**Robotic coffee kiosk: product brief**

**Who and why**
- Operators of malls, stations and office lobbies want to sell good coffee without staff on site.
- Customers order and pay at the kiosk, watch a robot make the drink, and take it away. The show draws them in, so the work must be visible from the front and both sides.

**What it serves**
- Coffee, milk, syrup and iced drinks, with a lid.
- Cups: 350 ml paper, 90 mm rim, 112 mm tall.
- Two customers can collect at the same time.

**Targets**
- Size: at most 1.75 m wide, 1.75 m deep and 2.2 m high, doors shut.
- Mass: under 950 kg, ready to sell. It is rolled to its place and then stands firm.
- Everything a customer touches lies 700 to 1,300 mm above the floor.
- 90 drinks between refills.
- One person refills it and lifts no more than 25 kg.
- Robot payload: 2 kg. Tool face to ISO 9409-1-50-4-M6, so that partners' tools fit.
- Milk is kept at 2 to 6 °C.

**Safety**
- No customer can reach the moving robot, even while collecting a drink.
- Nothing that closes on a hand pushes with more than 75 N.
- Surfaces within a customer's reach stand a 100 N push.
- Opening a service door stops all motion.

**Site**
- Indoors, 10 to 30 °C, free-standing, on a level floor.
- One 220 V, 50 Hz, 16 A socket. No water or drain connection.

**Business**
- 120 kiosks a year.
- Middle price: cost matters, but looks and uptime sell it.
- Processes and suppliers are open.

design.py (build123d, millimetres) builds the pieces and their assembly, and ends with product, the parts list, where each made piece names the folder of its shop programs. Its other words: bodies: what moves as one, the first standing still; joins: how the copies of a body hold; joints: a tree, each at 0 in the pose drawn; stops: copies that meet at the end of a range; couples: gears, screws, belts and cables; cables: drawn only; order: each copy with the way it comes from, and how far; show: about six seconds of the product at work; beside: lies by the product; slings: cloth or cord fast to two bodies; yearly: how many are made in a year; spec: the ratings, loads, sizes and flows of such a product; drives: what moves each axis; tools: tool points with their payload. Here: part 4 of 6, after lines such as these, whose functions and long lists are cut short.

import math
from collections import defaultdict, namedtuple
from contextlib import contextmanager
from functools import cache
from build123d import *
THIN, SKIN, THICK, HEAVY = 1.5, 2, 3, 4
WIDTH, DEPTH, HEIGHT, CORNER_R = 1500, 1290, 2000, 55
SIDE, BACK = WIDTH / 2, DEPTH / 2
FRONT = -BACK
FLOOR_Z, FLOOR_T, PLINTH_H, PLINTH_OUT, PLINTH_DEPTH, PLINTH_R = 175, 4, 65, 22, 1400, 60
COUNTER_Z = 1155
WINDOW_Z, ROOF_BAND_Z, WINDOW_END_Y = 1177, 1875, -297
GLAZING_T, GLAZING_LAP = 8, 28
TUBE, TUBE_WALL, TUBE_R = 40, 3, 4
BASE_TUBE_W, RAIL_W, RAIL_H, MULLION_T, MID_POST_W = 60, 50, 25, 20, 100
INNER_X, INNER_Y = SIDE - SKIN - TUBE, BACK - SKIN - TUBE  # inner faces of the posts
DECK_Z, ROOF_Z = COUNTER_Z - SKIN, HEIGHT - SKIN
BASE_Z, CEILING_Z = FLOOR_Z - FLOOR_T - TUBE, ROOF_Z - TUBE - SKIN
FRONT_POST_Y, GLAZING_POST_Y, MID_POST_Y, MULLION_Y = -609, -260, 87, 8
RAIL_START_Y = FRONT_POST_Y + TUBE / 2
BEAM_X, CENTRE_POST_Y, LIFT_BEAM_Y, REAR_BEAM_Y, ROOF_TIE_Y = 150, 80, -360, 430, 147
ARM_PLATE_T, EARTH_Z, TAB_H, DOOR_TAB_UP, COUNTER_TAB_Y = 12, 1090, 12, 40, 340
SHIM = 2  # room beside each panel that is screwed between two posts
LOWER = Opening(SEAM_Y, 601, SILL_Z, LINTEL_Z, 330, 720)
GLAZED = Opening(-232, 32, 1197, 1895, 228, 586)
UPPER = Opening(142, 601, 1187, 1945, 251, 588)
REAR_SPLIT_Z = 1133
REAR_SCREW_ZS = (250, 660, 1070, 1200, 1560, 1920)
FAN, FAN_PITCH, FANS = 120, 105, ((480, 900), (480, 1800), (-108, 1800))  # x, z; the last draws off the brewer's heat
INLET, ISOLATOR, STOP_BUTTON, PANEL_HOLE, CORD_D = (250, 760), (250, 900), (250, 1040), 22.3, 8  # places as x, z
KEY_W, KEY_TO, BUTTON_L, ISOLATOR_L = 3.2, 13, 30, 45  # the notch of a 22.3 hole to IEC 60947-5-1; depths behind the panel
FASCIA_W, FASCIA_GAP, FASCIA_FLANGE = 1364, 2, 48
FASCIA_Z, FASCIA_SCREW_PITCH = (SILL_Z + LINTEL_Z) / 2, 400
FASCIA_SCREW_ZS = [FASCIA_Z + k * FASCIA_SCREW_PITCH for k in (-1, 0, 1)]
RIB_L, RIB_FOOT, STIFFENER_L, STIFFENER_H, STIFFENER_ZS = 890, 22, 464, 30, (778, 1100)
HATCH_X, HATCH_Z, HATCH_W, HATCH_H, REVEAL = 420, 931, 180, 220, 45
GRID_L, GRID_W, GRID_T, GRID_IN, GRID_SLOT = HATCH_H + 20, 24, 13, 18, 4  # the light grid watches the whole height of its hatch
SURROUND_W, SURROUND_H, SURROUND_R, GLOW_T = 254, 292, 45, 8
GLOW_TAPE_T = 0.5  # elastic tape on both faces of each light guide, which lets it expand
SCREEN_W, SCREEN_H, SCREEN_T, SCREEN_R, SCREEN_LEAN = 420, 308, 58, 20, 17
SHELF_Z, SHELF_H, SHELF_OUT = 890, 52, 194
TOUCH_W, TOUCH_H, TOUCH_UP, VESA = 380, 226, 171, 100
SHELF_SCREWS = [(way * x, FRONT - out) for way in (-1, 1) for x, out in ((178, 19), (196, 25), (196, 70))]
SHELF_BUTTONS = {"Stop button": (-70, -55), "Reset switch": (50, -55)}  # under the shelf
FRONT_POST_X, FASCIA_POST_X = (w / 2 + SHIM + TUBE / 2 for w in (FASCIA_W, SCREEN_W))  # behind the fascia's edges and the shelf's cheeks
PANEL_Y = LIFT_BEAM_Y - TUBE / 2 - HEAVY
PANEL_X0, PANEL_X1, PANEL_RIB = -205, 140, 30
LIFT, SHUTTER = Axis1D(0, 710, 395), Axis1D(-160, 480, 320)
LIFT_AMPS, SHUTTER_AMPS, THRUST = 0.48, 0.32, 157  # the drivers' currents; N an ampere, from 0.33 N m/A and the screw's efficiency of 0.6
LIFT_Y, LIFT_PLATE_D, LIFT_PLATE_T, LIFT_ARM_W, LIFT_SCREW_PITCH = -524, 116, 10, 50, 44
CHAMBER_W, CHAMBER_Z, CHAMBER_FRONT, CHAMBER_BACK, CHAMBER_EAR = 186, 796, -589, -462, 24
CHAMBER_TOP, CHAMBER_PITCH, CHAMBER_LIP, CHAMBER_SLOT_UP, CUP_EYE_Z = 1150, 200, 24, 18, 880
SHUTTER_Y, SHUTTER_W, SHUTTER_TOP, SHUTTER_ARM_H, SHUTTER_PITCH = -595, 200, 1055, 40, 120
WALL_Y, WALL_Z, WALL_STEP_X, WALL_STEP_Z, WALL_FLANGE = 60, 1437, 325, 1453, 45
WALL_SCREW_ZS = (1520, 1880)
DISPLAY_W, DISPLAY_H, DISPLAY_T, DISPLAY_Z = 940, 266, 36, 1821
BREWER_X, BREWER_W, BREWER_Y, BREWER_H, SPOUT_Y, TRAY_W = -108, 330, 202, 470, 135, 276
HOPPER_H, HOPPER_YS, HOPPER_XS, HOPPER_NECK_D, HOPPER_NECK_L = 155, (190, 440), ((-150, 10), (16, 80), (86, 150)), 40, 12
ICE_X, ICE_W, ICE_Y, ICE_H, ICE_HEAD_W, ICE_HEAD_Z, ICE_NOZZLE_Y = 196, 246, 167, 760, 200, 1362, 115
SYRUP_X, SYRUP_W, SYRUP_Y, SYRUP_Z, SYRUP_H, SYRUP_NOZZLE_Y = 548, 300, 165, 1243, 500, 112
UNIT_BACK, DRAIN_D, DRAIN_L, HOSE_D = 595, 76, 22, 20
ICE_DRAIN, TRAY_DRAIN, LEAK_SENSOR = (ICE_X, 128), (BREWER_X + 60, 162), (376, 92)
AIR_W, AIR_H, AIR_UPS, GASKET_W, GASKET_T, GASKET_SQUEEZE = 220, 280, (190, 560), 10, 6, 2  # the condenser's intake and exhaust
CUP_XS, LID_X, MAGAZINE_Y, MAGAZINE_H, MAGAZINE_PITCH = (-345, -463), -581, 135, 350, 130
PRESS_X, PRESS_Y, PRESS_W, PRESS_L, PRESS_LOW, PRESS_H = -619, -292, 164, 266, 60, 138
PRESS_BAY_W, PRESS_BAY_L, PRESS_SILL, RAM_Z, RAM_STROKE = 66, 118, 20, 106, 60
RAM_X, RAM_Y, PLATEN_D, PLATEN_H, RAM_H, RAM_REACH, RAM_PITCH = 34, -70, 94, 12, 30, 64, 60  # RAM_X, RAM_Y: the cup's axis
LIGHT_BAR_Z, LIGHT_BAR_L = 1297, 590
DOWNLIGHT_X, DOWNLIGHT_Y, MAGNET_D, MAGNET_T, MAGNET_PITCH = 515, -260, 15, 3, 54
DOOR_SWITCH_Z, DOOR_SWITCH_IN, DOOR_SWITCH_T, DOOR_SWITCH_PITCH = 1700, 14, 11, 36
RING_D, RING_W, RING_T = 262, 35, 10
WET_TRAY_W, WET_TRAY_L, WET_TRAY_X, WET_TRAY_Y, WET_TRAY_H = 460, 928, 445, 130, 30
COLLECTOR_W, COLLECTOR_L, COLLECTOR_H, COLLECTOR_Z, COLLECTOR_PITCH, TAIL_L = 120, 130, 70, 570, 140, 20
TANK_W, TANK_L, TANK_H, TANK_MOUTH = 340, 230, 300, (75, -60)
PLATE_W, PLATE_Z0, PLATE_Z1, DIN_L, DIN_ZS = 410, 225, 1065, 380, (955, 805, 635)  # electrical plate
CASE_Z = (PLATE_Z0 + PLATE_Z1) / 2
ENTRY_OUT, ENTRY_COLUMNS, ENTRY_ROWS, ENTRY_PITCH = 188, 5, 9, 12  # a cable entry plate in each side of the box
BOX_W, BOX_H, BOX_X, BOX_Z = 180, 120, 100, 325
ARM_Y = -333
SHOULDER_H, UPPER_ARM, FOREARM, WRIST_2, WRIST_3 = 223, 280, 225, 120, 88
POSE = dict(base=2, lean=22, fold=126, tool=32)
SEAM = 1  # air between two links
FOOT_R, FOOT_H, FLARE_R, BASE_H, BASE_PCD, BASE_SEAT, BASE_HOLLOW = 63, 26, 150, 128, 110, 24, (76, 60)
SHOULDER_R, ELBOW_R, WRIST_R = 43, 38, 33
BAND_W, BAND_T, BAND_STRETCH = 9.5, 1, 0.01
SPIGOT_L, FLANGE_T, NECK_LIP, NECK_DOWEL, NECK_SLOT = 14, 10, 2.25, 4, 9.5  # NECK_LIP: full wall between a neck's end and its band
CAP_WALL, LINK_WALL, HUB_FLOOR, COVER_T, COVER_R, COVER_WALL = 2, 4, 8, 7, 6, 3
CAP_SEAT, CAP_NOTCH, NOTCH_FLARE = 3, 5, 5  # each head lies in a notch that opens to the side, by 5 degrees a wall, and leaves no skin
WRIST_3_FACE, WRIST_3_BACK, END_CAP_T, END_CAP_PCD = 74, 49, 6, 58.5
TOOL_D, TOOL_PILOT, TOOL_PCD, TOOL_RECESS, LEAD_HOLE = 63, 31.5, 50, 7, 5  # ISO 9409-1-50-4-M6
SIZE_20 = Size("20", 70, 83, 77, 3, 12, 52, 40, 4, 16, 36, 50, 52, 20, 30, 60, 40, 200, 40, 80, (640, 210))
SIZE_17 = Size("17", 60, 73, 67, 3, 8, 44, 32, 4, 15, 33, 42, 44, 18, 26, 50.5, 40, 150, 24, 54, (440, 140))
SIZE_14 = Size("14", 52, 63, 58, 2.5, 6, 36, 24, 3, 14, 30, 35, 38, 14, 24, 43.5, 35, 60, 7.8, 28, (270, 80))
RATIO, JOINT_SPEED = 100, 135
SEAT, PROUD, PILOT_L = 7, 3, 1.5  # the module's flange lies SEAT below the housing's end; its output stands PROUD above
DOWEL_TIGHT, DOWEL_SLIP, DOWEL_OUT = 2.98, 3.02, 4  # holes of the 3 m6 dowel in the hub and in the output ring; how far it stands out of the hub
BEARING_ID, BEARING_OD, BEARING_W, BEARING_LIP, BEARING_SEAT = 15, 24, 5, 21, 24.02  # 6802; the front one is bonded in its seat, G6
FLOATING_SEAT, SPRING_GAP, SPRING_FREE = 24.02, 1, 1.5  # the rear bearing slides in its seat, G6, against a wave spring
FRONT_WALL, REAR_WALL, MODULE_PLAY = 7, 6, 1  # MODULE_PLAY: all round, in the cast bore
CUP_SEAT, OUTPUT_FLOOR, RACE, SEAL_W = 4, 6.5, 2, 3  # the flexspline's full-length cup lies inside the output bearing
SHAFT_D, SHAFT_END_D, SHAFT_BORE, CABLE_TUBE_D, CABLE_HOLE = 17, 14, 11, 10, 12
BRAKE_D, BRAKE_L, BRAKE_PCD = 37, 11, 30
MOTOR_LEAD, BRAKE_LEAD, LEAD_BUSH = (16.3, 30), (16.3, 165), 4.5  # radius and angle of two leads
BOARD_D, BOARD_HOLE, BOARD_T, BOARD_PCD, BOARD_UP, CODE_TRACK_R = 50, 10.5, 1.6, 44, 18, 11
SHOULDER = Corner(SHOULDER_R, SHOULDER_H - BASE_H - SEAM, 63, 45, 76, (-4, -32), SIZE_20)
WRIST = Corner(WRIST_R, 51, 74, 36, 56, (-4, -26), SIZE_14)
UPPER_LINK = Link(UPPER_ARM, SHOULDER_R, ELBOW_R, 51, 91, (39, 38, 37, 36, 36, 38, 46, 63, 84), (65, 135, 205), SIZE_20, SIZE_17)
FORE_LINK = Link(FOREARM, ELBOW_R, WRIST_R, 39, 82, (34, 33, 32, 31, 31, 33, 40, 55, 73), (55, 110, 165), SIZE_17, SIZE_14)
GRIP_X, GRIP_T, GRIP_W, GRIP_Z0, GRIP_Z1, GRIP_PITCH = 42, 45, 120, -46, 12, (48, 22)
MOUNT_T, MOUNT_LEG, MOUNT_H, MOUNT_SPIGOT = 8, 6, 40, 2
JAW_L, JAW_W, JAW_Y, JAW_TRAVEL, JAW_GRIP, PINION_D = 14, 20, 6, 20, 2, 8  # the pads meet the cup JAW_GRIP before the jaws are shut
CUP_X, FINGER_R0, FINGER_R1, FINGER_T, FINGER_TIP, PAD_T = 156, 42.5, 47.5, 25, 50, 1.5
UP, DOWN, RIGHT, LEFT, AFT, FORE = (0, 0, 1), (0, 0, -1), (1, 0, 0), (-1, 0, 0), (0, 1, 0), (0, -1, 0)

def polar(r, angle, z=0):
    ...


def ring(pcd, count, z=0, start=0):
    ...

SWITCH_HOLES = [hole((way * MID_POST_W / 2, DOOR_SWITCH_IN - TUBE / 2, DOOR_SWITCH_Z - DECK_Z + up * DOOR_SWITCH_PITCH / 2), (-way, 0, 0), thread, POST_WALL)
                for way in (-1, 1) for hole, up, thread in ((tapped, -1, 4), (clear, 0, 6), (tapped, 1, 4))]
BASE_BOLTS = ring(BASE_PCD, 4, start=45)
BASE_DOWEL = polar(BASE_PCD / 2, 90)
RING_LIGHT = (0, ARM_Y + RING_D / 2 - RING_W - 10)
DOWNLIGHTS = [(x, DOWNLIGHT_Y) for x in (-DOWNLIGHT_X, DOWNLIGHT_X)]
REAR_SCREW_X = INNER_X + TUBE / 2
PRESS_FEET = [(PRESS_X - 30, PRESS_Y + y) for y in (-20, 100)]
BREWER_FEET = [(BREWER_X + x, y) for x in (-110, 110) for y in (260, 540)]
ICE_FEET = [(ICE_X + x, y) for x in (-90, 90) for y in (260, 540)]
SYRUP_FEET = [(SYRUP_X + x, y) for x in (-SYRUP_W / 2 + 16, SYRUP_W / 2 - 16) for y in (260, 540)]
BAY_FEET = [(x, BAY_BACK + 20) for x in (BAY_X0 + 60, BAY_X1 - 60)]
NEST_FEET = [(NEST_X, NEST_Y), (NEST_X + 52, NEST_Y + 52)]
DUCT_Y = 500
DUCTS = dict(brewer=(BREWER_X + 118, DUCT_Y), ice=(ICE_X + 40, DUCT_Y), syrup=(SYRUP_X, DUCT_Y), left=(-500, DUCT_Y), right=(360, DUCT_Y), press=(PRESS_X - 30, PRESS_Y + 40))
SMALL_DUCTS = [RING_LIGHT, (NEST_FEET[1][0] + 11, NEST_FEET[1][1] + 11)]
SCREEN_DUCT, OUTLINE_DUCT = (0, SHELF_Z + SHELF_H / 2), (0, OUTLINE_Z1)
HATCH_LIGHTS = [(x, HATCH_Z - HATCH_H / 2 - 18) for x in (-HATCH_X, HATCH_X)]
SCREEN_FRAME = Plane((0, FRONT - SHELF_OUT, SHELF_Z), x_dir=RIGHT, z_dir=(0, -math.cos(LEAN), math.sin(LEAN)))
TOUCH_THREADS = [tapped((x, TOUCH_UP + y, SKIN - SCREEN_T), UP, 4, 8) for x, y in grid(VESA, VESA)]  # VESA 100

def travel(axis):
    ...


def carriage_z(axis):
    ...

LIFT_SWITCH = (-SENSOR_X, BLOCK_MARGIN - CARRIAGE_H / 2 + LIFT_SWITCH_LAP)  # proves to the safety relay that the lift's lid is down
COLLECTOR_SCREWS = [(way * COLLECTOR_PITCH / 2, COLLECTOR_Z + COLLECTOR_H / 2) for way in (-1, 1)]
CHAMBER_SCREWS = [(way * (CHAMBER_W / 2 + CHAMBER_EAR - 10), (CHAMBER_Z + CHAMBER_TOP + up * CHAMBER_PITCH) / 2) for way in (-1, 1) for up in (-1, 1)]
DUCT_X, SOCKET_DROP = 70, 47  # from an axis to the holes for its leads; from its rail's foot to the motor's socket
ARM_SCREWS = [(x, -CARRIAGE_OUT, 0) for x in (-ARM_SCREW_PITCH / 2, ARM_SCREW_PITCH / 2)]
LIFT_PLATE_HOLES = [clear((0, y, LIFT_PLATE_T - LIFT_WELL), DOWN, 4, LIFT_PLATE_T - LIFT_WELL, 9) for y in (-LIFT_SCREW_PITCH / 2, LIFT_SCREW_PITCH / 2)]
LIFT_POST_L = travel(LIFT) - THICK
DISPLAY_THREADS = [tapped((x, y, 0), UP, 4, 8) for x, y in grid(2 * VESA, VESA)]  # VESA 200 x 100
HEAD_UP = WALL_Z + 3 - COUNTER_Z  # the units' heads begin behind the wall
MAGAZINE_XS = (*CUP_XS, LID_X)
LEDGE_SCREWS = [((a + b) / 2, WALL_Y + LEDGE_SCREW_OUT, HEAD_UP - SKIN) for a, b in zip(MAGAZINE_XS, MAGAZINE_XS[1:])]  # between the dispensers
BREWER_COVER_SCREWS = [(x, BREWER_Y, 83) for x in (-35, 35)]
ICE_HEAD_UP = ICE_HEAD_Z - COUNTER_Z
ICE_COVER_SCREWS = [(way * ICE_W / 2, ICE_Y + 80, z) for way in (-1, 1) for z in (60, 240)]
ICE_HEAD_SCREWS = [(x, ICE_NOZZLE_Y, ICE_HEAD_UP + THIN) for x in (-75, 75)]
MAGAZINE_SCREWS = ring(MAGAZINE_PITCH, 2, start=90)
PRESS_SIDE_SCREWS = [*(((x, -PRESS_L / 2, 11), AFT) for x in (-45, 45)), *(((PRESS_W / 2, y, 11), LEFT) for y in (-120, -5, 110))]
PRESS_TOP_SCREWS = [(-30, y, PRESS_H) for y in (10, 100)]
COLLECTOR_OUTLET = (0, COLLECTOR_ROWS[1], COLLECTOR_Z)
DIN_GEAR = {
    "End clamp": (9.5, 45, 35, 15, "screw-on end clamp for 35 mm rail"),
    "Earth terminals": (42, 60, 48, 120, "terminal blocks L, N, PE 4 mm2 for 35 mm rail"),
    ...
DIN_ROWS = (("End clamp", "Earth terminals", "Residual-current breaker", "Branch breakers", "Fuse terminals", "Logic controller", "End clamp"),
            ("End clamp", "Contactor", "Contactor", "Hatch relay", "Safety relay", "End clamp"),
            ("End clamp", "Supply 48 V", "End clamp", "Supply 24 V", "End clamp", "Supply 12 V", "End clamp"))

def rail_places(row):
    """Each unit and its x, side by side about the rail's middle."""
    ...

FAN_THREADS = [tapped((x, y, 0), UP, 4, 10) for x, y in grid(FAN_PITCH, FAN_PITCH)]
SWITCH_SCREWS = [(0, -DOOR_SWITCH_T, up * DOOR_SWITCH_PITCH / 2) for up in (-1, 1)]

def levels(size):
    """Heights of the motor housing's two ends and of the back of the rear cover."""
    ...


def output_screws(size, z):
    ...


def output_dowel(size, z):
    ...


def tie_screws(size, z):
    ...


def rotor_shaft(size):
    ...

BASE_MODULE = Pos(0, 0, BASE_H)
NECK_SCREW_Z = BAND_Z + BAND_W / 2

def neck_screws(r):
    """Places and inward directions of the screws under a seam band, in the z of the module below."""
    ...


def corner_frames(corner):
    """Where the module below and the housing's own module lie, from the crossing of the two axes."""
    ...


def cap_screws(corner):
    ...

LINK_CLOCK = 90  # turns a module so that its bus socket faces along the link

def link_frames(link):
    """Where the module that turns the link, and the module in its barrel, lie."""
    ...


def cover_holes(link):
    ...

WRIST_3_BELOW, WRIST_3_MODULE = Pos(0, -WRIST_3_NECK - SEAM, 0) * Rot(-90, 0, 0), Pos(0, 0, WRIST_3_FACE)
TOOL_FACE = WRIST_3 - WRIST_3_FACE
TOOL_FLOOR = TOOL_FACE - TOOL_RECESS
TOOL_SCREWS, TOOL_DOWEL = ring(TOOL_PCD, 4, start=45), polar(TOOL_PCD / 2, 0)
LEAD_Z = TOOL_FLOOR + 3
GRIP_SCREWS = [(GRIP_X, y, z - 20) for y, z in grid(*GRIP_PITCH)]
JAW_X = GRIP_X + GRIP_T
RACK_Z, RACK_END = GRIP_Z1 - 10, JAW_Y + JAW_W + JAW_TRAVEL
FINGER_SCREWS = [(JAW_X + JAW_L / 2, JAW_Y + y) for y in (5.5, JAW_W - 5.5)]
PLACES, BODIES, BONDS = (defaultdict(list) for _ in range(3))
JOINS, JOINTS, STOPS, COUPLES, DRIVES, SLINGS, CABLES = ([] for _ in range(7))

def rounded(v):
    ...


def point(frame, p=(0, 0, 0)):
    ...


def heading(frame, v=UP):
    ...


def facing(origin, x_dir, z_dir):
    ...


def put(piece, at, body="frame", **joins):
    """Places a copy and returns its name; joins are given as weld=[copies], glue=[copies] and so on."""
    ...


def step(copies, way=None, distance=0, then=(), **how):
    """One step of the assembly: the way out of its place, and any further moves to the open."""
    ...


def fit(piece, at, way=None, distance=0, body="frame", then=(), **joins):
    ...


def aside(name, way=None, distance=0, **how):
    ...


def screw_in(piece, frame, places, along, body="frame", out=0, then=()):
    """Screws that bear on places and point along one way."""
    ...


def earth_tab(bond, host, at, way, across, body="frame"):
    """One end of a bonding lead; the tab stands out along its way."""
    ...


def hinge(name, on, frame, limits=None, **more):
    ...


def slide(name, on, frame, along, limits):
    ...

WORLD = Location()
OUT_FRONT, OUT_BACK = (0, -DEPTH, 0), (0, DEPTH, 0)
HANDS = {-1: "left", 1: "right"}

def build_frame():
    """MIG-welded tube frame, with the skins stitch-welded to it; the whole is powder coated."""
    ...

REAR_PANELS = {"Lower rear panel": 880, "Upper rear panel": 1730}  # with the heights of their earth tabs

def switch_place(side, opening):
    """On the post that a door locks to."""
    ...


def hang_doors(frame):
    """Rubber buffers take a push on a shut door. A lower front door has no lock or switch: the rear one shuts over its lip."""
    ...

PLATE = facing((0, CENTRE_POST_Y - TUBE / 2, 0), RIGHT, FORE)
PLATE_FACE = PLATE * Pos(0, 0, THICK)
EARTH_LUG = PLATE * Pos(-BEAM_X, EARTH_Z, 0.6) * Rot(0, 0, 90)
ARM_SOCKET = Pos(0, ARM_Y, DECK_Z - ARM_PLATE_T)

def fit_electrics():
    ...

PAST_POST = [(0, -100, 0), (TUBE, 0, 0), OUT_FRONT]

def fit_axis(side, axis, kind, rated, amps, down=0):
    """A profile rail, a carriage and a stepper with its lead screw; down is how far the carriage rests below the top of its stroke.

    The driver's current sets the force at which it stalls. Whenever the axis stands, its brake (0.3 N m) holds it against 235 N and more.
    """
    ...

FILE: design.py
def fit_delivery(side):
    panel = Pos(side * HATCH_X, PANEL_Y, 0)
    lift, car = fit_axis(side, LIFT, "Lift", 50, LIFT_AMPS, travel(LIFT))
    shutter, runner = fit_axis(side, SHUTTER, "Shutter", 35, SHUTTER_AMPS)
    switch = panel * Pos(LIFT.x + LIFT_SWITCH[0], 0, LIFT.z + LIFT_SWITCH[1])
    fit("Lift switch", switch, FORE, 30)
    screw_in("Screw M3x12", switch, [(0, -7, 0)], AFT)
    fit("Lift arm", car, FORE, 20, lift)
    screw_in("Screw M4x10", car * Pos(0, -HEAVY, 0), ARM_SCREWS, AFT, lift)
    with aside(f"{HANDS[side]} chamber", DOWN, 32, then=[OUT_FRONT]):
        back = fit("Chamber back", Pos(side * HATCH_X, 0, 0))
        walls = {way: fit("Chamber side", panel * Pos(0, 0, (CHAMBER_Z + CHAMBER_TOP) / 2) * Rot(0, 90 - 90 * way, 0), (way, 0, 0), 20, weld=[back]) for way in HANDS}
        fit("Drain", Pos(side * HATCH_X, LIFT_Y, CHAMBER_Z + THIN), DOWN, 10, weld=[back])
        fit("Chamber sensor", facing((side * (HATCH_X - CHAMBER_W / 2), LIFT_Y, CUP_EYE_Z), AFT, (-side, 0, 0)), (-side, 0, 0), 20, glue=[walls[-side]])
    screw_in("Button screw M4x6", panel, [(x, -THIN, z) for x, z in CHAMBER_SCREWS], AFT)
    plate = Pos(side * HATCH_X, LIFT_Y, COUNTER_Z - LIFT_PLATE_T - travel(LIFT)) * Rot(0, 0, 90 - 90 * side)  # the post stands away from the arm
    with aside(f"{lift} cage", UP, travel(LIFT) + 50, then=[OUT_FRONT]):
        floor = fit("Lift plate", plate, body=lift)
        bar = fit("Lift post", plate * Pos(0, 0, LIFT_PLATE_T), UP, 20, lift, weld=[floor])
        fit("Lift lid", plate * Pos(0, 0, LIFT_PLATE_T + LIFT_POST_L), UP, 20, lift, weld=[bar])
    screw_in("Countersunk screw M4x12", plate, [h.at for h in LIFT_PLATE_HOLES], DOWN, lift)
    fit("Shutter arm", runner, FORE, 20, shutter, PAST_POST)
    screw_in("Screw M4x10", runner * Pos(0, -HEAVY, 0), ARM_SCREWS, AFT, shutter)
    door = facing((side * HATCH_X, SHUTTER_Y + THICK, carriage_z(SHUTTER)), RIGHT, FORE)
    with aside(f"{shutter} leaf", FORE, 80):
        leaf = fit("Shutter", door, body=shutter)
        fit("Shutter edge", Pos(side * HATCH_X, SHUTTER_Y + THICK / 2, SHUTTER_TOP), UP, 20, shutter, glue=[leaf])
    screw_in("Button screw M4x8", door, [(x, 0, THICK) for x in (-SHUTTER_PITCH / 2, SHUTTER_PITCH / 2)], DOWN, shutter)


FASCIA = facing((0, FRONT, 0), RIGHT, FORE)


def screw_to_post(side, x, y, zs, then=()):
    """Through a flange whose outer face is at x, and a shim."""
    step([put("Shim", Pos(side * x, y, z) * Rot(0, 90 * side, 0)) for z in zs], AFT, 60, [OUT_BACK])
    screw_in("Button screw M5x10", WORLD, [(side * (x - SKIN), y, z) for z in zs], (side, 0, 0), then=then)

def fit_fascia():
    shelf_at, screen = Pos(0, FRONT, SHELF_Z), SCREEN_FRAME.location
    with aside("fascia", FORE, 70):
        fascia = fit("Fascia", FASCIA)
        earth_tab("fascia", fascia, (60 - FASCIA_W / 2, FRONT + SKIN, 450), AFT, RIGHT)
        for side in HANDS:
            fit("Fascia rib", FASCIA * Pos(side * SCREEN_W / 2, FASCIA_Z) * Rot(0, 0, 90 - 90 * side), AFT, 55, weld=[fascia])
            step([put("Fascia stiffener", FASCIA * Pos(side * (SCREEN_W / 2 + 1 + STIFFENER_L / 2), z) * Rot(0, 0, 90), weld=[fascia]) for z in STIFFENER_ZS], AFT, 55)
        halves = [(name, FASCIA * Pos(x, HATCH_Z) * Rot(0, 0, angle)) for x in (-HATCH_X, HATCH_X) for angle, name in ((0, "Light grid sender"), (180, "Light grid receiver"))]
        reveals = [fit("Hatch reveal", at, AFT, 55, weld=[fascia]) for _, at in halves]
        JOINS.extend([*reveals[k:k + 2], "weld"] for k in (0, 2))
        with aside("shelf", FORE, 20):
            shelf = fit("Screen shelf", shelf_at)
            step([put("Clinch nut M5", Pos(x, y, SHELF_Z + SHELF_H - SKIN) * Rot(180, 0, 0), press=[shelf]) for x, y in SHELF_SCREWS], DOWN, 10)
            fit("Shelf floor", shelf_at, DOWN, 10, weld=[shelf])
        JOINS.append([shelf, fascia, "weld"])
        for (name, at), reveal in zip(halves, reveals):
            fit(name, at * Pos(HATCH_W / 2 + THIN, 0, -GRID_IN), heading(at, RIGHT), 10, glue=[reveal])
        fit("Light outline", FASCIA, FORE, 220, glue=[fascia])
        for x in (-HATCH_X, HATCH_X):
            tape = fit("Hatch tape", FASCIA * Pos(x, HATCH_Z), FORE, 20, glue=[fascia])
            glow = fit("Hatch light guide", FASCIA * Pos(x, HATCH_Z, GLOW_TAPE_T), FORE, 20, glue=[tape])
            fit("Edge light", FASCIA * Pos(x, HATCH_LIGHTS[0][1]), FORE, 20, glue=[fascia])
            tape = fit("Hatch tape", FASCIA * Pos(x, HATCH_Z, GLOW_T + GLOW_TAPE_T), FORE, 20, glue=[glow])
            fit("Hatch surround", FASCIA * Pos(x, HATCH_Z, GLOW_T + 2 * GLOW_TAPE_T), FORE, 20, glue=[tape])
        for piece, place in SHELF_BUTTONS.items():
            fit(piece, shelf_at * Pos(*place), DOWN, 40)
            fit("Lock nut M22", shelf_at * Pos(*place, SKIN), UP, BUTTON_L + 2, then=[(0, -SHELF_OUT, 0)])
        with aside("order screen", FORE, 220):
            hood = fit("Screen hood", screen)
            fit("Screen back", screen, heading(screen), 170, weld=[hood])
            fit("Screen bezel", screen, heading(screen), 10, weld=[hood])
            step([put("Touchscreen", screen), put("Touchscreen face", screen * Pos(0, TOUCH_UP))], heading(screen), 70)
            screw_in("Button screw M4x8", screen * Pos(0, 0, -SKIN), [h.at for h in TOUCH_THREADS], UP)
        screw_in("Button screw M5x8", WORLD, [(x, y, SHELF_Z + SHELF_H + SKIN) for x, y in SHELF_SCREWS], DOWN)
    for side in HANDS:
        screw_to_post(side, FASCIA_W / 2, FRONT_POST_Y, FASCIA_SCREW_ZS)
        screw_to_post(side, SCREEN_W / 2, FRONT_POST_Y, FASCIA_SCREW_ZS, [(0, 300, 0), (side * SIDE, 0, 0)])


DISPLAY = facing((0, WALL_Y, DISPLAY_Z), RIGHT, FORE)


def fit_wall(frame):
    with aside("green wall", AFT, 680):
        fit("Green wall", Pos(0, WALL_Y, 0))
        display = put("Display", DISPLAY)
        step([display, put("Display face", DISPLAY * Pos(0, 0, DISPLAY_T), glue=[display])], FORE, 20)  # its glass comes bonded on
        screw_in("Button screw M4x8", DISPLAY * Pos(0, 0, -SKIN), [h.at for h in DISPLAY_THREADS], UP)
    for side in HANDS:
        screw_to_post(side, INNER_X - SHIM, MID_POST_Y, WALL_SCREW_ZS)
        bar = Pos(side * INNER_X, GLAZING_POST_Y, LIGHT_BAR_Z) * Rot(0, 0, -90 * side)
        fit("Light bar", bar, (-side, 0, 0), 60, then=[(0, 0, -40), OUT_FRONT])
        screw_in("Button screw M4x8", bar, [(0, -THICK, z) for z in (10, LIGHT_BAR_L - 10)], AFT, out=60, then=[(0, 0, -40), OUT_FRONT])
        for switch in (switch_place(side, opening) for opening in (GLAZED, UPPER, LOWER)):
            fit("Door switch", switch, heading(switch, FORE), 20)
            screw_in("Button screw M4x16", switch, SWITCH_SCREWS, AFT, out=45, then=[(side * 100, 0, 0)])
    for side, at in zip(HANDS.values(), (Pos(x, y, CEILING_Z) for x, y in DOWNLIGHTS)):
        with aside(f"{side} downlight", DOWN, 100, then=[OUT_FRONT]):
            lamp = fit("Downlight", at)
            magnets = step([put("Lamp magnet", at * Pos(p), glue=[lamp]) for p in ring(MAGNET_PITCH, 2, -MAGNET_T)], UP, 10)
        JOINS.extend([magnet, frame["ceiling"], "magnet"] for magnet in magnets)


def bolt_down(places, screw="Screw M5x12"):
    screw_in(screw, WORLD, [(x, y, DECK_Z) for x, y in places], UP, out=70, then=[OUT_BACK])


def on_counter(x, y=0):
    return Pos(x, y, COUNTER_Z)


def fit_bay_and_brewer(frame):
    with aside("cup bay", AFT, 620):
        bay = fit("Cup bay", on_counter(0))
        step([put("Clinch nut M5", Pos(x, y, COUNTER_Z + SKIN), press=[bay]) for x, y in BAY_FEET], UP, 10)
        step([put("Clinch nut M4", on_counter(x, y) * Pos(0, 0, HEAD_UP + SKIN), press=[bay]) for x, y, _ in LEDGE_SCREWS], UP, 10)
        for x in MAGAZINE_XS:
            at = on_counter(x, MAGAZINE_Y) * Pos(0, 0, HEAD_UP + SKIN)
            kind = "Lid" if x == LID_X else "Cup"
            head, _ = step([put(f"{kind} dispenser", at), put(f"{kind} magazine", at)], UP, 60)
            screw_in("Button screw M4x8", at * Pos(0, 0, -SKIN), MAGAZINE_SCREWS, UP)
            fit(f"{kind} stack", at, UP, MAGAZINE_H + 100, rests=[head])
    bolt_down(BAY_FEET, "Button screw M5x8")
    screw_in("Button screw M4x8", on_counter(0), LEDGE_SCREWS, UP, out=70, then=[OUT_FRONT])

    at = on_counter(BREWER_X)
    with aside("brewer", AFT, 580):
        brewer, _ = step([put("Brewer", at), put("Brewer spout", at * Pos(0, SPOUT_Y, HEAD_UP))])
        fit("Brewer cover", at, DOWN, 300)
        screw_in("Button screw M4x8", at * Pos(0, -THIN, 0), BREWER_COVER_SCREWS, AFT)
    bolt_down(BREWER_FEET)
    fit("Bean hoppers", at, UP, HOPPER_NECK_L + 8, then=[(-WIDTH, 0, 0)], rests=[brewer])
    fit("Drip tray", at, UP, 8, then=[(0, -120, 0), (0, 0, 40), OUT_FRONT], rests=[frame["counter"]])


def fit_stations(frame):
    at = on_counter(ICE_X)
    with aside("ice maker", AFT, 600):
        maker, _ = step([put("Ice maker", at), put("Ice chute", at * Pos(0, ICE_NOZZLE_Y, ICE_HEAD_UP + THIN))])
        step([put("Duct gasket", facing((ICE_X, UNIT_BACK, COUNTER_Z + up), RIGHT, FORE), glue=[maker]) for up in AIR_UPS], AFT, 20)
        fit("Ice maker cover", at, DOWN, 320)
        for way in (-1, 1):
            screw_in("Button screw M4x8", at * Pos(way * THIN, 0, 0), [p for p in ICE_COVER_SCREWS if p[0] * way > 0], (-way, 0, 0))
        fit("Ice head cover", at * Pos(0, 0, ICE_HEAD_UP), DOWN, 110)
        screw_in("Button screw M4x8", at * Pos(0, 0, -THIN), ICE_HEAD_SCREWS, UP)
    bolt_down(ICE_FEET)
    fit("Leak sensor", on_counter(*LEAK_SENSOR), UP, 30, then=[OUT_FRONT], glue=[frame["counter"]])

    at = on_counter(SYRUP_X)
    step([put("Syrup unit", at), put("Syrup pump base", at), put("Syrup nozzles", Pos(SYRUP_X, SYRUP_NOZZLE_Y, WALL_STEP_Z - 2))], AFT, 600)
    bolt_down(SYRUP_FEET)

    at = on_counter(PRESS_X, PRESS_Y)
    with aside("lid press", RIGHT, 60, then=[(0, 0, 30), OUT_FRONT]):
        press, ram = step([put("Lid press", at), put("Lid press ram", at, "lid ram")])
        fit("Lower press cover", at, DOWN, 70)
        for p, way in PRESS_SIDE_SCREWS:
            screw_in("Button screw M3x8", at, [p], way)
        fit("Upper press cover", at * Pos(0, 0, PRESS_H), UP, 90)
        screw_in("Button screw M3x8", at, PRESS_TOP_SCREWS, DOWN)
    bolt_down(PRESS_FEET)
    slide("lid ram", "frame", at * Pos(RAM_X, RAM_Y, RAM_Z), UP, [0, RAM_STROKE])
    STOPS.extend({"joint": "lid ram", "at": end, "between": [ram, press]} for end in (0, RAM_STROKE))
    DRIVES.append({"joint": "lid ram", "by": [press, ram], "rated": 30, "peak": 40, "speed": 40})
    step([put("Cup nest", on_counter(*NEST_FEET[0])), put("Cup sensor", on_counter(*NEST_FEET[1]))], UP, 30, [OUT_FRONT])
    bolt_down(NEST_FEET, "Button screw M5x8")


WET_Z = FLOOR_Z + THIN
FRIDGE, BOTTLES, GROUNDS, GROUNDS_BIN = (-455, 437), ((535, 175), (535, 452)), (-480, 170), (300, 150, 380)
COLLECTOR = Pos(-HATCH_X, PANEL_Y + HEAVY, 0)
WASTE = [outlet - mouth for outlet, mouth in zip(point(COLLECTOR, COLLECTOR_OUTLET), TANK_MOUTH)]


def fit_supplies(frame):
    """Each goes in as it is changed: the waste tank by the left front door, grounds bin and fridge by the left rear one, the bottles by the right rear one."""
    left, right = step([put("Wet tray", Pos(side * WET_TRAY_X, WET_TRAY_Y, FLOOR_Z), rests=[frame["floor"]]) for side in HANDS], AFT, 1100)
    fit("Drain collector", COLLECTOR, AFT, 1100)
    screw_in("Button screw M4x8", COLLECTOR, [(x, HEAVY, z) for x, z in COLLECTOR_SCREWS], FORE, out=40, then=[(0, 0, 100), (-SIDE, 0, 0)])
    lifted_in = lambda side: dict(way=UP, distance=WET_TRAY_H + 5, then=[(side * SIDE, 0, 0)])
    for piece, at in (("Grounds bin", Pos(*GROUNDS, WET_Z)), ("Waste tank", Pos(*WASTE, WET_Z)), ("Milk fridge", Pos(*FRIDGE, WET_Z) * Rot(0, 0, 90))):
        step([put(piece, at, rests=[left])], **lifted_in(-1))
    for k, place in enumerate(BOTTLES):
        with aside(f"water {k + 1}", **lifted_in(1)):
            bottle = fit("Water bottle", Pos(*place, WET_Z), rests=[right])
            fit("Water pump", Pos(*place, WET_Z + 490), UP, 40, rests=[bottle])


REAR = facing((0, BACK, 0), RIGHT, FORE)
PLUG = (INLET[0], BACK + 260, 0)


def close_rear():
    for upper, (name, height) in enumerate(REAR_PANELS.items()):
        with aside(name.lower(), AFT, 70):
            panel = fit(name, REAR)
            earth_tab(name, panel, (80 - INNER_X, BACK - SKIN, height), FORE, RIGHT)
            for duct in (REAR * Pos(ICE_X, COUNTER_Z + up) for up in AIR_UPS if upper):
                half = fit("Air duct", duct, FORE, 60, weld=[panel])
                fit("Air duct", duct * Rot(0, 0, 180), FORE, 60, weld=[panel, half])
            for fan in (REAR * Pos(x, z, SKIN) for x, z in FANS if (z > REAR_SPLIT_Z) == upper):
                fit("Fan", fan, FORE, 20)
                screw_in("Button screw M4x10", fan * Pos(0, 0, -SKIN), [h.at for h in FAN_THREADS], UP)
            for piece, place in () if upper else (("Mains gland", INLET), ("Isolator", ISOLATOR), ("Stop button", STOP_BUTTON)):
                fit(piece, REAR * Pos(*place), AFT, 55)
                fit("Lock nut M22", REAR * Pos(*place, SKIN), FORE, 55)
        screw_in("Button screw M5x8", REAR, [(x, z, 0) for x in (-REAR_SCREW_X, REAR_SCREW_X) for z in REAR_SCREW_ZS if (z > REAR_SPLIT_Z) == upper], UP)
    fit("Mains plug", Pos(*PLUG), UP, 20)


# ---------------------------------------------------------------- the arm as it stands
BASE_AT = Pos(0, ARM_Y, DECK_Z)
SHOULDER_AT = BASE_AT * Pos(0, 0, SHOULDER_H) * Rot(0, 0, POSE["base"])
UPPER_AT = SHOULDER_AT * corner_frames(SHOULDER)[1] * Rot(0, 0, -90 - POSE["lean"]) * link_frames(UPPER_LINK)[0].inverse()
FORE_AT = UPPER_AT * link_frames(UPPER_LINK)[1] * Rot(0, 0, POSE["fold"]) * link_frames(FORE_LINK)[0].inverse()
PITCH_POSE = POSE["lean"] + POSE["fold"] - 180  # keeps the last axis upright
WRIST_2_AT = FORE_AT * link_frames(FORE_LINK)[1] * Rot(0, 0, PITCH_POSE) * corner_frames(WRIST)[0].inverse()
WRIST_3_AT = WRIST_2_AT * corner_frames(WRIST)[1] * Rot(0, 0, 90) * WRIST_3_BELOW.inverse()
FLANGE_AT = WRIST_3_AT * WRIST_3_MODULE * Rot(0, 0, -POSE["tool"])
TOOL_AT = FLANGE_AT * Pos(0, 0, TOOL_FACE)
TOOL_SOCKET = FLANGE_AT * Pos(0, TOOL_D / 2, LEAD_Z) * Rot(-90, 0, 0)

# name, the body that carries it, module size, its frame there, the frame of its output, its angle as drawn, and its range either way
ArmAxis = namedtuple("ArmAxis", "name on size fixed out angle limit")
AXES = [ArmAxis("base", "frame", SIZE_17, BASE_AT * BASE_MODULE, SHOULDER_AT * corner_frames(SHOULDER)[0], POSE["base"], 360),
        ArmAxis("shoulder", "base", SIZE_20, SHOULDER_AT * corner_frames(SHOULDER)[1], UPPER_AT * link_frames(UPPER_LINK)[0], -POSE["lean"], 180),
        ArmAxis("elbow", "shoulder", SIZE_17, UPPER_AT * link_frames(UPPER_LINK)[1] * Rot(0, 0, LINK_CLOCK), FORE_AT * link_frames(FORE_LINK)[0], POSE["fold"], 156),
        ArmAxis("wrist pitch", "elbow", SIZE_14, FORE_AT * link_frames(FORE_LINK)[1] * Rot(0, 0, LINK_CLOCK), WRIST_2_AT * corner_frames(WRIST)[0], PITCH_POSE, 360),
        ArmAxis("wrist yaw", "wrist pitch", SIZE_14, WRIST_2_AT * corner_frames(WRIST)[1], WRIST_3_AT * WRIST_3_BELOW, 90, 360),
        ArmAxis("tool roll", "wrist yaw", SIZE_14, WRIST_3_AT * WRIST_3_MODULE * Rot(0, 0, 180), FLANGE_AT, -POSE["tool"], 360)]


def fit_module(axis):
    """Builds a joint module on the bench and screws it into its housing. Every screw that moves with the arm or a lift is set with threadlocker."""
    name, on, size, at, out = axis[:5]
    n, spin = size.name, f"{name} rotor"
    top, rear, back = levels(size)
    front, behind, tail = heading(at), heading(at, DOWN), at * Pos(0, 0, back)
    with aside(f"{name} module", front, 100):
        housing = fit(f"Motor housing {n}", at, body=on)
        stator = fit(f"Stator {n}", at, behind, 35, on, glue=[housing])
        races = []
        with aside(f"{name} shaft", behind, 50):
            shaft = fit(f"Rotor shaft {n}", at, body=spin)
            rotor = fit(f"Rotor {n}", at, front, 45, spin, glue=[shaft])
            for z, way in ((top - FRONT_WALL, front), (rear + PILOT_L - BEARING_W, behind)):
                races += step([put("Bearing inner ring", at * Pos(0, 0, z), spin, press=[shaft]), put("Bearing outer ring", at * Pos(0, 0, z), on)], way, 30)[1:]
            fit("Wave spring", at * Pos(0, 0, rear + PILOT_L - BEARING_W - SPRING_GAP), behind, 30, on)
            cover = fit(f"Rear cover {n}", at, behind, 30, on)
            fit("Lead bush", tail * Pos(polar(*MOTOR_LEAD)), behind, 10, on, glue=[cover])
            step([put("Brake", tail, on), put("Brake disc", tail, spin, press=[shaft])], behind, 20)  # pressed by its hub, with the shaft's nose on the anvil
            screw_in("Screw M2.5x16", tail, ring(BRAKE_PCD, 2, -BRAKE_L, 90), UP, on)
        JOINS.append([races[0], housing, "glue"])  # retaining compound holds the front bearing against the wave generator's outward thrust; it sets with the reducer on
        fit("Shaft seal", at * Pos(0, 0, top + PILOT_L - SEAL_W), front, 20, on, press=[housing])
        with aside(f"{name} reducer", front, 20):  # the shaft's tail, which stands out of the brake, lies on the anvil
            *_, output, flexspline, generator = step([put(f"Bearing ring {n}", at, on), put(f"Lip seal {n}", at, on), put(f"Circular spline {n}", at, on), put(f"Output ring {n}", out, name),
                                                      put(f"Flexspline {n}", out, name), put(f"Wave generator {n}", at, spin, press=[shaft])])
            fit("Tube seal", at * Pos(0, 0, max(z for _, z in rotor_shaft(size))), behind, 20, spin, press=[generator])
        screw_in(f"Screw M{size.screw}x{size.tie_l}", at, tie_screws(size, back), UP, on)
        fit("Motor encoder ring", tail, behind, 10, spin, glue=[shaft])
        tube = fit(f"Cable tube {n}", out, behind, 90, name, glue=[output])
        fit("Output encoder ring", out * Pos(0, 0, back), behind, 10, name, glue=[tube])
        step([put("Spacer M2.5", tail * Pos(p) * Rot(180, 0, 30), on) for p in ring(BOARD_PCD, 3)], behind, 10)
        fit("Joint driver board", tail * Pos(0, 0, -BOARD_UP) * Rot(180, 0, 0), behind, 10, on)
        screw_in("Screw M2.5x6", tail, ring(BOARD_PCD, 3, -BOARD_UP - BOARD_T), UP, on)
    screw_in(f"Screw M{size.screw}x8", at, ring(size.pcd, size.bolts, 3 - SEAT, 30), DOWN, on)
    hinge(name, on, at, [-axis.limit - axis.angle, axis.limit - axis.angle])
    hinge(spin, on, at)
    COUPLES.append({"follows": spin, "drive": name, "ratio": -RATIO, "between": [generator, flexspline], "unit": True})
    DRIVES.append({"joint": name, "by": [stator, rotor], "rated": size.rated, "peak": size.peak, "speed": JOINT_SPEED, "brake": True})


def fit_hub(axis, piece, at, face, length, dowels=(), lined=True):
    """Its dowels are pressed in on the bench, so that no press force passes through the joint. The first slides into the output ring."""
    with aside(f"{axis.name} hub", heading(axis.out), 20):
        hub = fit(piece, at, body=axis.name)
        fit("Dowel 3x8", axis.out * Pos(output_dowel(axis.size, PROUD - DOWEL_OUT)), heading(axis.out, DOWN), 12, axis.name, press=[hub])
        for dowel, place, way in dowels:
            fit(dowel, place, heading(axis.out, way), 12, axis.name, press=[hub])
    if lined:
        fit(f"Grommet {CABLE_HOLE}", axis.out * Pos(0, 0, face), heading(axis.out), 10, axis.name, press=[hub])
    screw_in(f"Screw M{axis.size.out_screw}x{length}", axis.out, output_screws(axis.size, face), DOWN, axis.name)


def fit_neck(axis, piece, at, r, band):
    """A housing goes over the flange of the joint below; a dowel clocks it and takes the torque, and a band covers that and the six screws."""
    size = axis.size
    dowel = ("Dowel 4x8", axis.out * Pos(r - BAND_T - 0.5, 0, NECK_SCREW_Z) * Rot(0, -90, 0), RIGHT)
    fit_hub(axis, f"Output flange {size.name}", axis.out, SEAM + FLANGE_T, 16 if size is SIZE_17 else 14, [dowel])
    fit(piece, at, heading(axis.out), 20, axis.name)
    for p, way in neck_screws(r - BAND_T - 0.2):
        screw_in("Countersunk screw M3x8", axis.out, [p], way, axis.name)
    step([put(band, axis.out, axis.name)], in_place="opened")


def close_link(link, name, at, body):
    fit(name, at, heading(at), 20, body)
    screw_in("Countersunk screw M3x12", at, [h.at for h in cover_holes(link)], DOWN, body)


def close_corner(corner, name, at, body):
    fit(name, at, heading(at, FORE), 50, body)
    screw_in("Screw M2.5x8", at * Pos(0, -CAP_SEAT, 0), cap_screws(corner), AFT, body, corner.r + 10)


def fit_gripper():
    body, out = "tool roll", heading(TOOL_AT)
    with aside("gripper", out, 60):
        motor = TOOL_AT * Pos(JAW_X, 0, RACK_Z) * Rot(0, -90, 0)
        case, pinion, left, right = step([put("Gripper", TOOL_AT, body), put("Gripper pinion", motor, "gripper motor"), put("Left jaw", TOOL_AT, "left finger"), put("Right jaw", TOOL_AT, "right finger")])
        fit("Gripper mount", TOOL_AT, heading(TOOL_AT, LEFT), 20, body)
        screw_in("Screw M4x14", TOOL_AT * Pos(-MOUNT_LEG, 0, 0), GRIP_SCREWS, RIGHT, body)
        for way, jaw, name in ((1, left, "left finger"), (-1, right, "right finger")):
            at = TOOL_AT * Pos(0, 0, GRIP_Z1 + FINGER_T / 2) * Rot(90 - 90 * way, 0, 0)
            finger = fit("Finger", at, out, 30, name)
            screw_in("Screw M4x30", TOOL_AT, [(x, way * y, GRIP_Z1 + FINGER_T) for x, y in FINGER_SCREWS], DOWN, name)
            fit("Finger pad", at * Pos(CUP_X, -JAW_GRIP, 0), out, 30, name, glue=[finger])
            slide(name, body, TOOL_AT * Pos(JAW_X, 0, 0), (0, way, 0), [0, JAW_TRAVEL])
            STOPS.extend({"joint": name, "at": at, "between": [jaw, case]} for at in (0, JAW_TRAVEL))
    screw_in("Screw M6x16", TOOL_AT * Pos(0, 0, MOUNT_T), TOOL_SCREWS, DOWN, body)
    fit("Tool socket", TOOL_SOCKET, heading(TOOL_SOCKET), 15, body, glue=["Tool flange-1"])
    hinge("gripper motor", body, motor)
    turn_per_mm = 360 / (math.pi * PINION_D)
    COUPLES.append({"follows": "gripper motor", "drive": "left finger", "ratio": turn_per_mm, "between": [pinion, left], "unit": True})
    COUPLES.append({"follows": "right finger", "drive": "gripper motor", "ratio": 1 / turn_per_mm, "between": [right, pinion], "unit": True})
    DRIVES.append({"joint": "left finger", "by": [case, pinion], "rated": 40, "peak": 50, "speed": 50})


def fit_arm(frame):
    """The base joint's lead is plugged to its board on the bench, and hangs 350 mm out of the foot; it is plugged into the arm plate before the arm is set down."""
    base, shoulder, elbow, pitch, yaw, roll = AXES
    tape = fit("Ring tape", Pos(0, ARM_Y, COUNTER_Z), UP, 30, then=[OUT_FRONT], glue=[frame["counter"]])
    guide = fit("Light ring", Pos(0, ARM_Y, COUNTER_Z + GLOW_TAPE_T), UP, 30, then=[OUT_FRONT], glue=[tape])
    fit("Edge light", Pos(*RING_LIGHT, COUNTER_Z), UP, 30, then=[OUT_FRONT], glue=[frame["counter"]])
    tape = fit("Ring tape", Pos(0, ARM_Y, COUNTER_Z + RING_T + GLOW_TAPE_T), UP, 30, then=[OUT_FRONT], glue=[guide])
    fit("Ring cover", Pos(0, ARM_Y, COUNTER_Z + RING_T + 2 * GLOW_TAPE_T), UP, 30, then=[OUT_FRONT], glue=[tape])  # lifts to change the light
    fit("Dowel 6x14", BASE_AT * Pos(BASE_DOWEL) * Pos(0, 0, -7), UP, 40, then=[OUT_FRONT], press=["Arm plate-1"])
    with aside("arm", UP, 40, then=[OUT_FRONT]):
        fit("Arm base", BASE_AT)
        fit_module(base)
        fit_neck(base, "Shoulder housing", SHOULDER_AT, SHOULDER_R, "Shoulder band")
        fit_module(shoulder)
        close_corner(SHOULDER, "Shoulder cap", SHOULDER_AT, base.name)
        fit_hub(shoulder, "Upper arm", UPPER_AT, SEAM + HUB_FLOOR, 14)
        fit_module(elbow)
        close_link(UPPER_LINK, "Upper arm cover", UPPER_AT, shoulder.name)
        fit_hub(elbow, "Forearm", FORE_AT, SEAM + HUB_FLOOR, 14)
        fit_module(pitch)
        close_link(FORE_LINK, "Forearm cover", FORE_AT, elbow.name)
        fit_neck(pitch, "Wrist housing", WRIST_2_AT, WRIST_R, "Wrist band")
        fit_module(yaw)
        close_corner(WRIST, "Wrist cap", WRIST_2_AT, pitch.name)
        fit_neck(yaw, "Tool housing", WRIST_3_AT, WRIST_R, "Wrist band")
        fit_module(roll)
        lid = WRIST_3_AT * Pos(0, 0, -WRIST_3_BACK) * Rot(180, 0, 0)
        fit("End cap", lid, heading(lid), 10, yaw.name)
        screw_in("Screw M2.5x8", lid, ring(END_CAP_PCD, 3, END_CAP_T - 3, 30), DOWN, yaw.name)
        fit_hub(roll, "Tool flange", FLANGE_AT, TOOL_FLOOR, 10, [("Dowel 6x14", TOOL_AT * Pos(TOOL_DOWEL) * Pos(0, 0, -7), UP)], lined=False)
        fit_gripper()
    for side in HANDS:
        screw_in("Screw M6x35", BASE_AT * Pos(0, 0, BASE_SEAT), [p for p in BASE_BOLTS if p[0] * side > 0], DOWN, out=70, then=[(side * 80, 0, 0), OUT_FRONT])


def build():
    frame = build_frame()
    fit_electrics()
    for side in HANDS:
        fit_delivery(side)
    fit_wall(frame)
    fit_fascia()
    fit_bay_and_brewer(frame)
    fit_supplies(frame)
    hang_doors(frame)
    fit_stations(frame)
    fit_arm(frame)
    window = Pos(0, 0, WINDOW_Z - GLAZING_LAP)
    tape = fit("Glazing tape", window, UP, 880, glue=frame["window"])
    fit("Glazing", window, UP, 880, glue=[tape])  # the tape's liner is pulled out once the glazing stands in its place
    close_rear()


build()

# ================================================================ wiring and hoses
# 220 V, 16 A: plug, gland, isolator; then, in the closed box, terminals, RCBO and four breakers. C10 feeds the brewer (2 kW), C6 the ice
#   maker (650 W), C4 the syrup unit (100 W) and the fridge (80 W), C6 the three supplies (570 W in work, 1.4 kW for the second of an
#   arm's peak): 15.5 A with everything on. Earth goes to a stud of its own on the frame; counter, fascia, box lid, rear panels and doors
#   each have a bonding lead.
# 48 V, 20 A (26 A for 3 s): supply, two poles of each contactor in series, arm controller (20 A fuse, brake chopper at 52 V), arm socket.
#   Motors, brakes and gripper draw 15.1 A all at rated power, and 21 A all at peak. Two loose, fine-stranded ETFE cores of 1.5 mm2 and a
#   CAN pair run from driver board to driver board through the hollow joints. Each core ends in a 2 mm contact of its own (30 A peak; a
#   pin for minus, a socket for plus) and the pair in a keyed 3 mm plug, so that finished leads pass the 8 mm tubes. The last lead has a
#   2 A fuse in line for tool socket and gripper. Each board drives its joint's motor (to 10 A peak in the phases) and brake, and reads
#   the rotor's optical wheel and the output's magnet.
# 24 V, 10 A, through fuse terminals. Always on: PLC, safety relay, light grids, the delivery board's logic and end sensors, and the arm
#   controller's logic, which counts each joint's turns, and stores them whenever the brakes close.
#   Through the third pole of both contactors: the PLC's first output group, which works lid press, dispensers and water pumps, and gives
#   brewer, ice maker and syrup unit the release without which they don't pour.
#   Through the hatch relay: the delivery board's four stepper drivers (lifts 0.48 A for 75 N, shutters 0.32 A for 50 N), and the PLC's
#   second output group, which opens their brakes.
#   The PLC reads the cup, leak and waste sensors and the safety relay's state, and commands the three drink units over RS-232.
# 12 V, 20 A, through fuse terminals: computer, touchscreen, display, outline, edge lights, light bars, downlights and fans, 176 W.
# Stop circuit, category 3, all in two channels to the safety relay, which also reads back both contactors and the hatch relay:
#   either stop button or any of the six door switches drops all three, so that every drive is dead and every brake closes; only the key
#   under the shelf, in sight of the cell, resets them. The fridge, the ice maker and the fans run on.
#   A hand in a light grid drops the hatch relay; unless the lift switch proves that this hatch's lid shuts the counter, it drops the
#   contactors too. A shutter opens only with its lift down, and a lift moves only with its shutter shut.
# The cables are tied into looms and to the beams; they are drawn singly, without their ties
MAINS, POWER, SIGNAL, EARTH, HOSE = "black rubber", "#b02820 rubber", "grey rubber", "#9ab820 rubber", "#dfe6ea rubber"
BEND = 3.2  # radius, in diameters
TAKEN = defaultdict(int)
to = dict


def lay(d, finish, start, *legs):
    """A cable in the cabinet, along straight runs with round corners. Each leg sets the coordinates that it names."""
    corners, r = [Vector(*start)], BEND * d
    for leg in legs:
        here = corners[-1]
        corners.append(Vector(leg.get("x", here.X), leg.get("y", here.Y), leg.get("z", here.Z)))
    while short := [k for k in range(2, len(corners) - 1) if (corners[k] - corners[k - 1]).length < 2 * r]:
        del corners[short[0] - (short[0] == len(corners) - 2)]
    ways = [(b - a).normalized() for a, b in zip(corners, corners[1:])]
    through = [(corners[0], ways[0])]
    for corner, a, b in zip(corners[1:], ways, ways[1:]):
        lead = r * math.tan(math.radians(a.get_angle(b)) / 2)
        through += [(corner - a * lead, a), (corner + b * lead, b)] if lead > 0.01 else []
    through.append((corners[-1], ways[-1]))
    CABLES.append({"d": d, "finish": finish, "through": [["frame", rounded(p), rounded(way)] for p, way in through]})


def thread(d, finish, *stations):
    """A cable in the arm: each station is a body, a frame, a point and a direction."""
    CABLES.append({"d": d, "finish": finish, "through": [[body, point(frame, p), heading(frame, way)] for body, frame, p, way in stations]})


def terminal(gear, edge, which=0):
    """The next free terminal on the top (1) or the bottom (-1) of a unit on the plate, and the height at which its wire turns."""
    if gear in DIN_GEAR:
        w, h = DIN_GEAR[gear][:2]
        x, z = [(x, z) for row, z in zip(DIN_ROWS, DIN_ZS) for name, x in rail_places(row) if name == gear][which]
    else:
        w, h, x, z = BOX_W, BOX_H, BOX_X if gear == "Computer" else -BOX_X, BOX_Z
    row, place = divmod(TAKEN[gear, edge], int(w // 9))
    TAKEN[gear, edge] += 1
    return point(PLATE_FACE, (x - w / 2 + 5 + 9 * place, z + edge * h / 2, 28 - 9 * row)), z + edge * (h / 2 + 27 + 8 * row)


def lane(column):
    """Looms run side by side in front of the gear, each in line with a column of the entry plates."""
    return point(PLATE, (0, 0, ENTRY_OUT + (column - ENTRY_COLUMNS // 2) * ENTRY_PITCH))[1]


def leave_box(x, z, ahead=None):
    """Legs through the next free way of an entry plate, up or down beside the box, and to x; round its front if the box is in the way."""
    side = 1 if x > 0 else -1
    row, column = divmod(TAKEN[side], ENTRY_COLUMNS)
    TAKEN[side] += 1
    if ahead is None and abs(x) < PLATE_W / 2 + 10 and z < PLATE_Z1:
        ahead = lane(column) - 110
    return [to(y=lane(column)), to(z=CASE_Z + (ENTRY_ROWS // 2 - row) * ENTRY_PITCH), to(x=side * (PLATE_W / 2 + 30 + 5 * row)), to(z=z), *([to(y=ahead)] if ahead else []), to(x=x)]


def feed(d, finish, source, x, z, *legs, ahead=None):
    start, turn_z = terminal(*source)
    lay(d, finish, start, to(z=turn_z), *leave_box(x, z, ahead), *legs)


def patch(d, finish, source, x, z, *legs):
    """A wire that stays in the box."""
    start, turn_z = terminal(*source)
    TAKEN["lane"] += 1
    lay(d, finish, start, to(z=turn_z), to(y=lane(TAKEN["lane"] % 7 + 0.5)), to(z=z), to(x=x), *legs)

def link(d, finish, source, load):
    (x, y, z), turn_z = terminal(*load)
    patch(d, finish, source, x, turn_z, to(y=y), to(z=z))


def through_counter(d, finish, source, duct, place, *legs):
    """Over the box and up a duct, in which each cable has its place."""
    x, y, _ = Vector(*DUCTS[duct]) + polar(16, 60 * place + 15)
    feed(d, finish, source, x, 1074 + 5 * place, to(y=y), *(legs or [to(z=COUNTER_Z)]))


def wire_mains():
    rear = BACK - ISOLATOR_L
    lay(CORD_D, MAINS, (*PLUG[:2], 18), to(y=BACK + 130), to(z=INLET[1]), to(y=rear - 60), to(z=ISOLATOR[1] - 5), to(y=rear))
    feed(8, MAINS, ("Earth terminals", -1), ISOLATOR[0], ISOLATOR[1] + 5, to(y=rear))
    lug = point(EARTH_LUG, (0, -18, 3))
    feed(4, EARTH, ("Earth terminals", 1), lug[0] + 30, lug[2], to(y=lug[1]), to(x=lug[0]))
    for core in ("#6b4226 rubber", "#2858b0 rubber"):  # live and neutral, 2.5 mm2
        link(3.6, core, ("Earth terminals", 1), ("Residual-current breaker", 1))
        link(3.6, core, ("Residual-current breaker", -1), ("Branch breakers", -1))
    breakers = ("Branch breakers", 1)
    for duct in ("brewer", "ice", "syrup"):
        through_counter(7, MAINS, breakers, duct, 0)
        through_counter(4, SIGNAL, ("Logic controller", 1), duct, 2)
    feed(7, MAINS, breakers, FRIDGE[0] + 235, FLOOR_Z + 90, to(y=FRIDGE[1]), to(x=FRIDGE[0] + 210))
    for supply in ("Supply 48 V", "Supply 24 V", "Supply 12 V"):
        link(6, MAINS, breakers, (supply, -1))
    for (_, member), (body, sheet) in BONDS.values():
        start, end = (Vector(point(tab, (0, 0, TAB_H + 56))) for tab in (sheet, member))  # the loop between them is slack for a door's swing
        way = (member.position - sheet.position).normalized()
        thread(3, EARTH, (body, sheet, (0, 0, TAB_H), UP), ("frame", WORLD, (start + end) / 2, way), ("frame", member, (0, 0, TAB_H), DOWN))


BEHIND_PANELS = PANEL_Y + PANEL_RIB + 10


def to_fascia(finish, source, side, z, y, *legs):
    """Between the delivery panels, and round the outside of a fascia post."""
    feed(4, finish, source, side * 195, z, to(y=RAIL_START_Y + 20), to(x=side * (FASCIA_POST_X + TUBE)), to(y=y), *legs)


def wire_stop_circuit():
    inputs, outputs, fuses = ("Safety relay", 1), ("Safety relay", -1), ("Fuse terminals", -1)
    link(6, POWER, ("Supply 48 V", 1), ("Contactor", -1, 0))
    link(4, POWER, fuses, ("Contactor", -1, 0))
    for d, load in ((6, ("Arm controller", 1)), (4, ("Logic controller", -1))):
        link(d, POWER, ("Contactor", 1, 0), ("Contactor", 1, 1))
        link(d, POWER, ("Contactor", -1, 1), load)
    for switched in (("Contactor", -1, 0), ("Contactor", -1, 1), ("Hatch relay", -1)):  # coil and feedback contact
        link(4, SIGNAL, outputs, switched)
    link(4, POWER, fuses, outputs)
    link(4, POWER, fuses, ("Hatch relay", 1))
    link(4, POWER, ("Hatch relay", -1), ("Logic controller", -1))
    link(4, SIGNAL, outputs, ("Logic controller", -1))
    feed(4, SIGNAL, inputs, *STOP_BUTTON, to(y=BACK - BUTTON_L))
    for up, (x, y) in zip((-1, 1), SHELF_BUTTONS.values()):
        feed(4, SIGNAL, inputs, SCREEN_DUCT[0], SCREEN_DUCT[1] + 7 * up, to(y=FRONT + y), to(x=x - math.copysign(11, x), z=SHELF_Z + 22))
    for side, duct in HANDS.items():
        x, y, z = point(switch_place(side, UPPER), (0, -DOOR_SWITCH_T, 25))
        through_counter(4, SIGNAL, inputs, duct, 0, to(z=ROOF_Z - 30), to(x=side * (INNER_X - 20)), to(y=ROOF_TIE_Y + TUBE), to(z=CEILING_Z - 20), to(x=x, y=y), to(z=z))
        lay(4, SIGNAL, point(switch_place(side, UPPER)), to(y=MID_POST_Y - MID_POST_W / 2))
        x, y, z = point(switch_place(side, LOWER), (0, -DOOR_SWITCH_T, 25))
        feed(4, SIGNAL, inputs, side * (INNER_X - 30), z + 40, to(y=y), to(x=x), to(z=z))
        x = side * HATCH_X + LIFT.x
        feed(4, SIGNAL, inputs, x - DUCT_X, LIFT.z + LIFT_SWITCH[1], to(y=PANEL_Y - 13), to(x=x + LIFT_SWITCH[0] - 9), ahead=BEHIND_PANELS)
        for way in (-1, 1):
            foot = HATCH_Z - GRID_L / 2
            to_fascia(SIGNAL, inputs, side, foot - 20 - 3 * way, FRONT + GRID_IN, to(x=side * (HATCH_X + way * (HATCH_W / 2 + THIN + GRID_T / 2))), to(z=foot))


def wire_controls():
    plc = ("Logic controller", -1)
    feed(8, MAINS, ("Arm controller", 1), 0, 1045, to(y=ARM_Y), to(z=point(ARM_SOCKET)[2] - 45))
    link(6, POWER, ("Supply 24 V", 1), ("Fuse terminals", -1))
    for load in (plc, ("Arm controller", 1)):
        link(4, POWER, ("Fuse terminals", 1), load)
        link(5, SIGNAL, ("Computer", 1), load)
    for k, x in enumerate(MAGAZINE_XS):
        through_counter(4, SIGNAL, ("Logic controller", 1), "left", 3 + k, to(z=WALL_Z + 25 + 10 * k), to(y=MAGAZINE_Y + 170), to(x=x), to(y=MAGAZINE_Y + 120))
    feed(5, SIGNAL, plc, DUCTS["press"][0], 1060, to(y=DUCTS["press"][1]), to(z=COUNTER_Z + THIN))
    feed(4, SIGNAL, plc, SMALL_DUCTS[1][0], 1050, to(y=SMALL_DUCTS[1][1]), to(z=COUNTER_Z))
    feed(4, SIGNAL, plc, DUCTS["right"][0], 1068, to(y=DUCT_Y), to(z=COUNTER_Z + 20), to(x=LEAK_SENSOR[0], y=LEAK_SENSOR[1] + 60, z=COUNTER_Z + 7), to(y=LEAK_SENSOR[1] + 8))
    for k, (x, y) in enumerate(BOTTLES):
        feed(4, SIGNAL, plc, x - 95, 1010 + 8 * k, to(y=y), to(z=WET_Z + 530), to(x=x - 38))
    x, y, z = point(COLLECTOR, (0, COLLECTOR_L, COLLECTOR_Z + 15))
    feed(4, SIGNAL, plc, x, z, to(y=y))
    for side in HANDS:
        feed(4, SIGNAL, plc, side * 190, CUP_EYE_Z, to(y=LIFT_Y), to(x=side * (HATCH_X - CHAMBER_W / 2 - 10)))
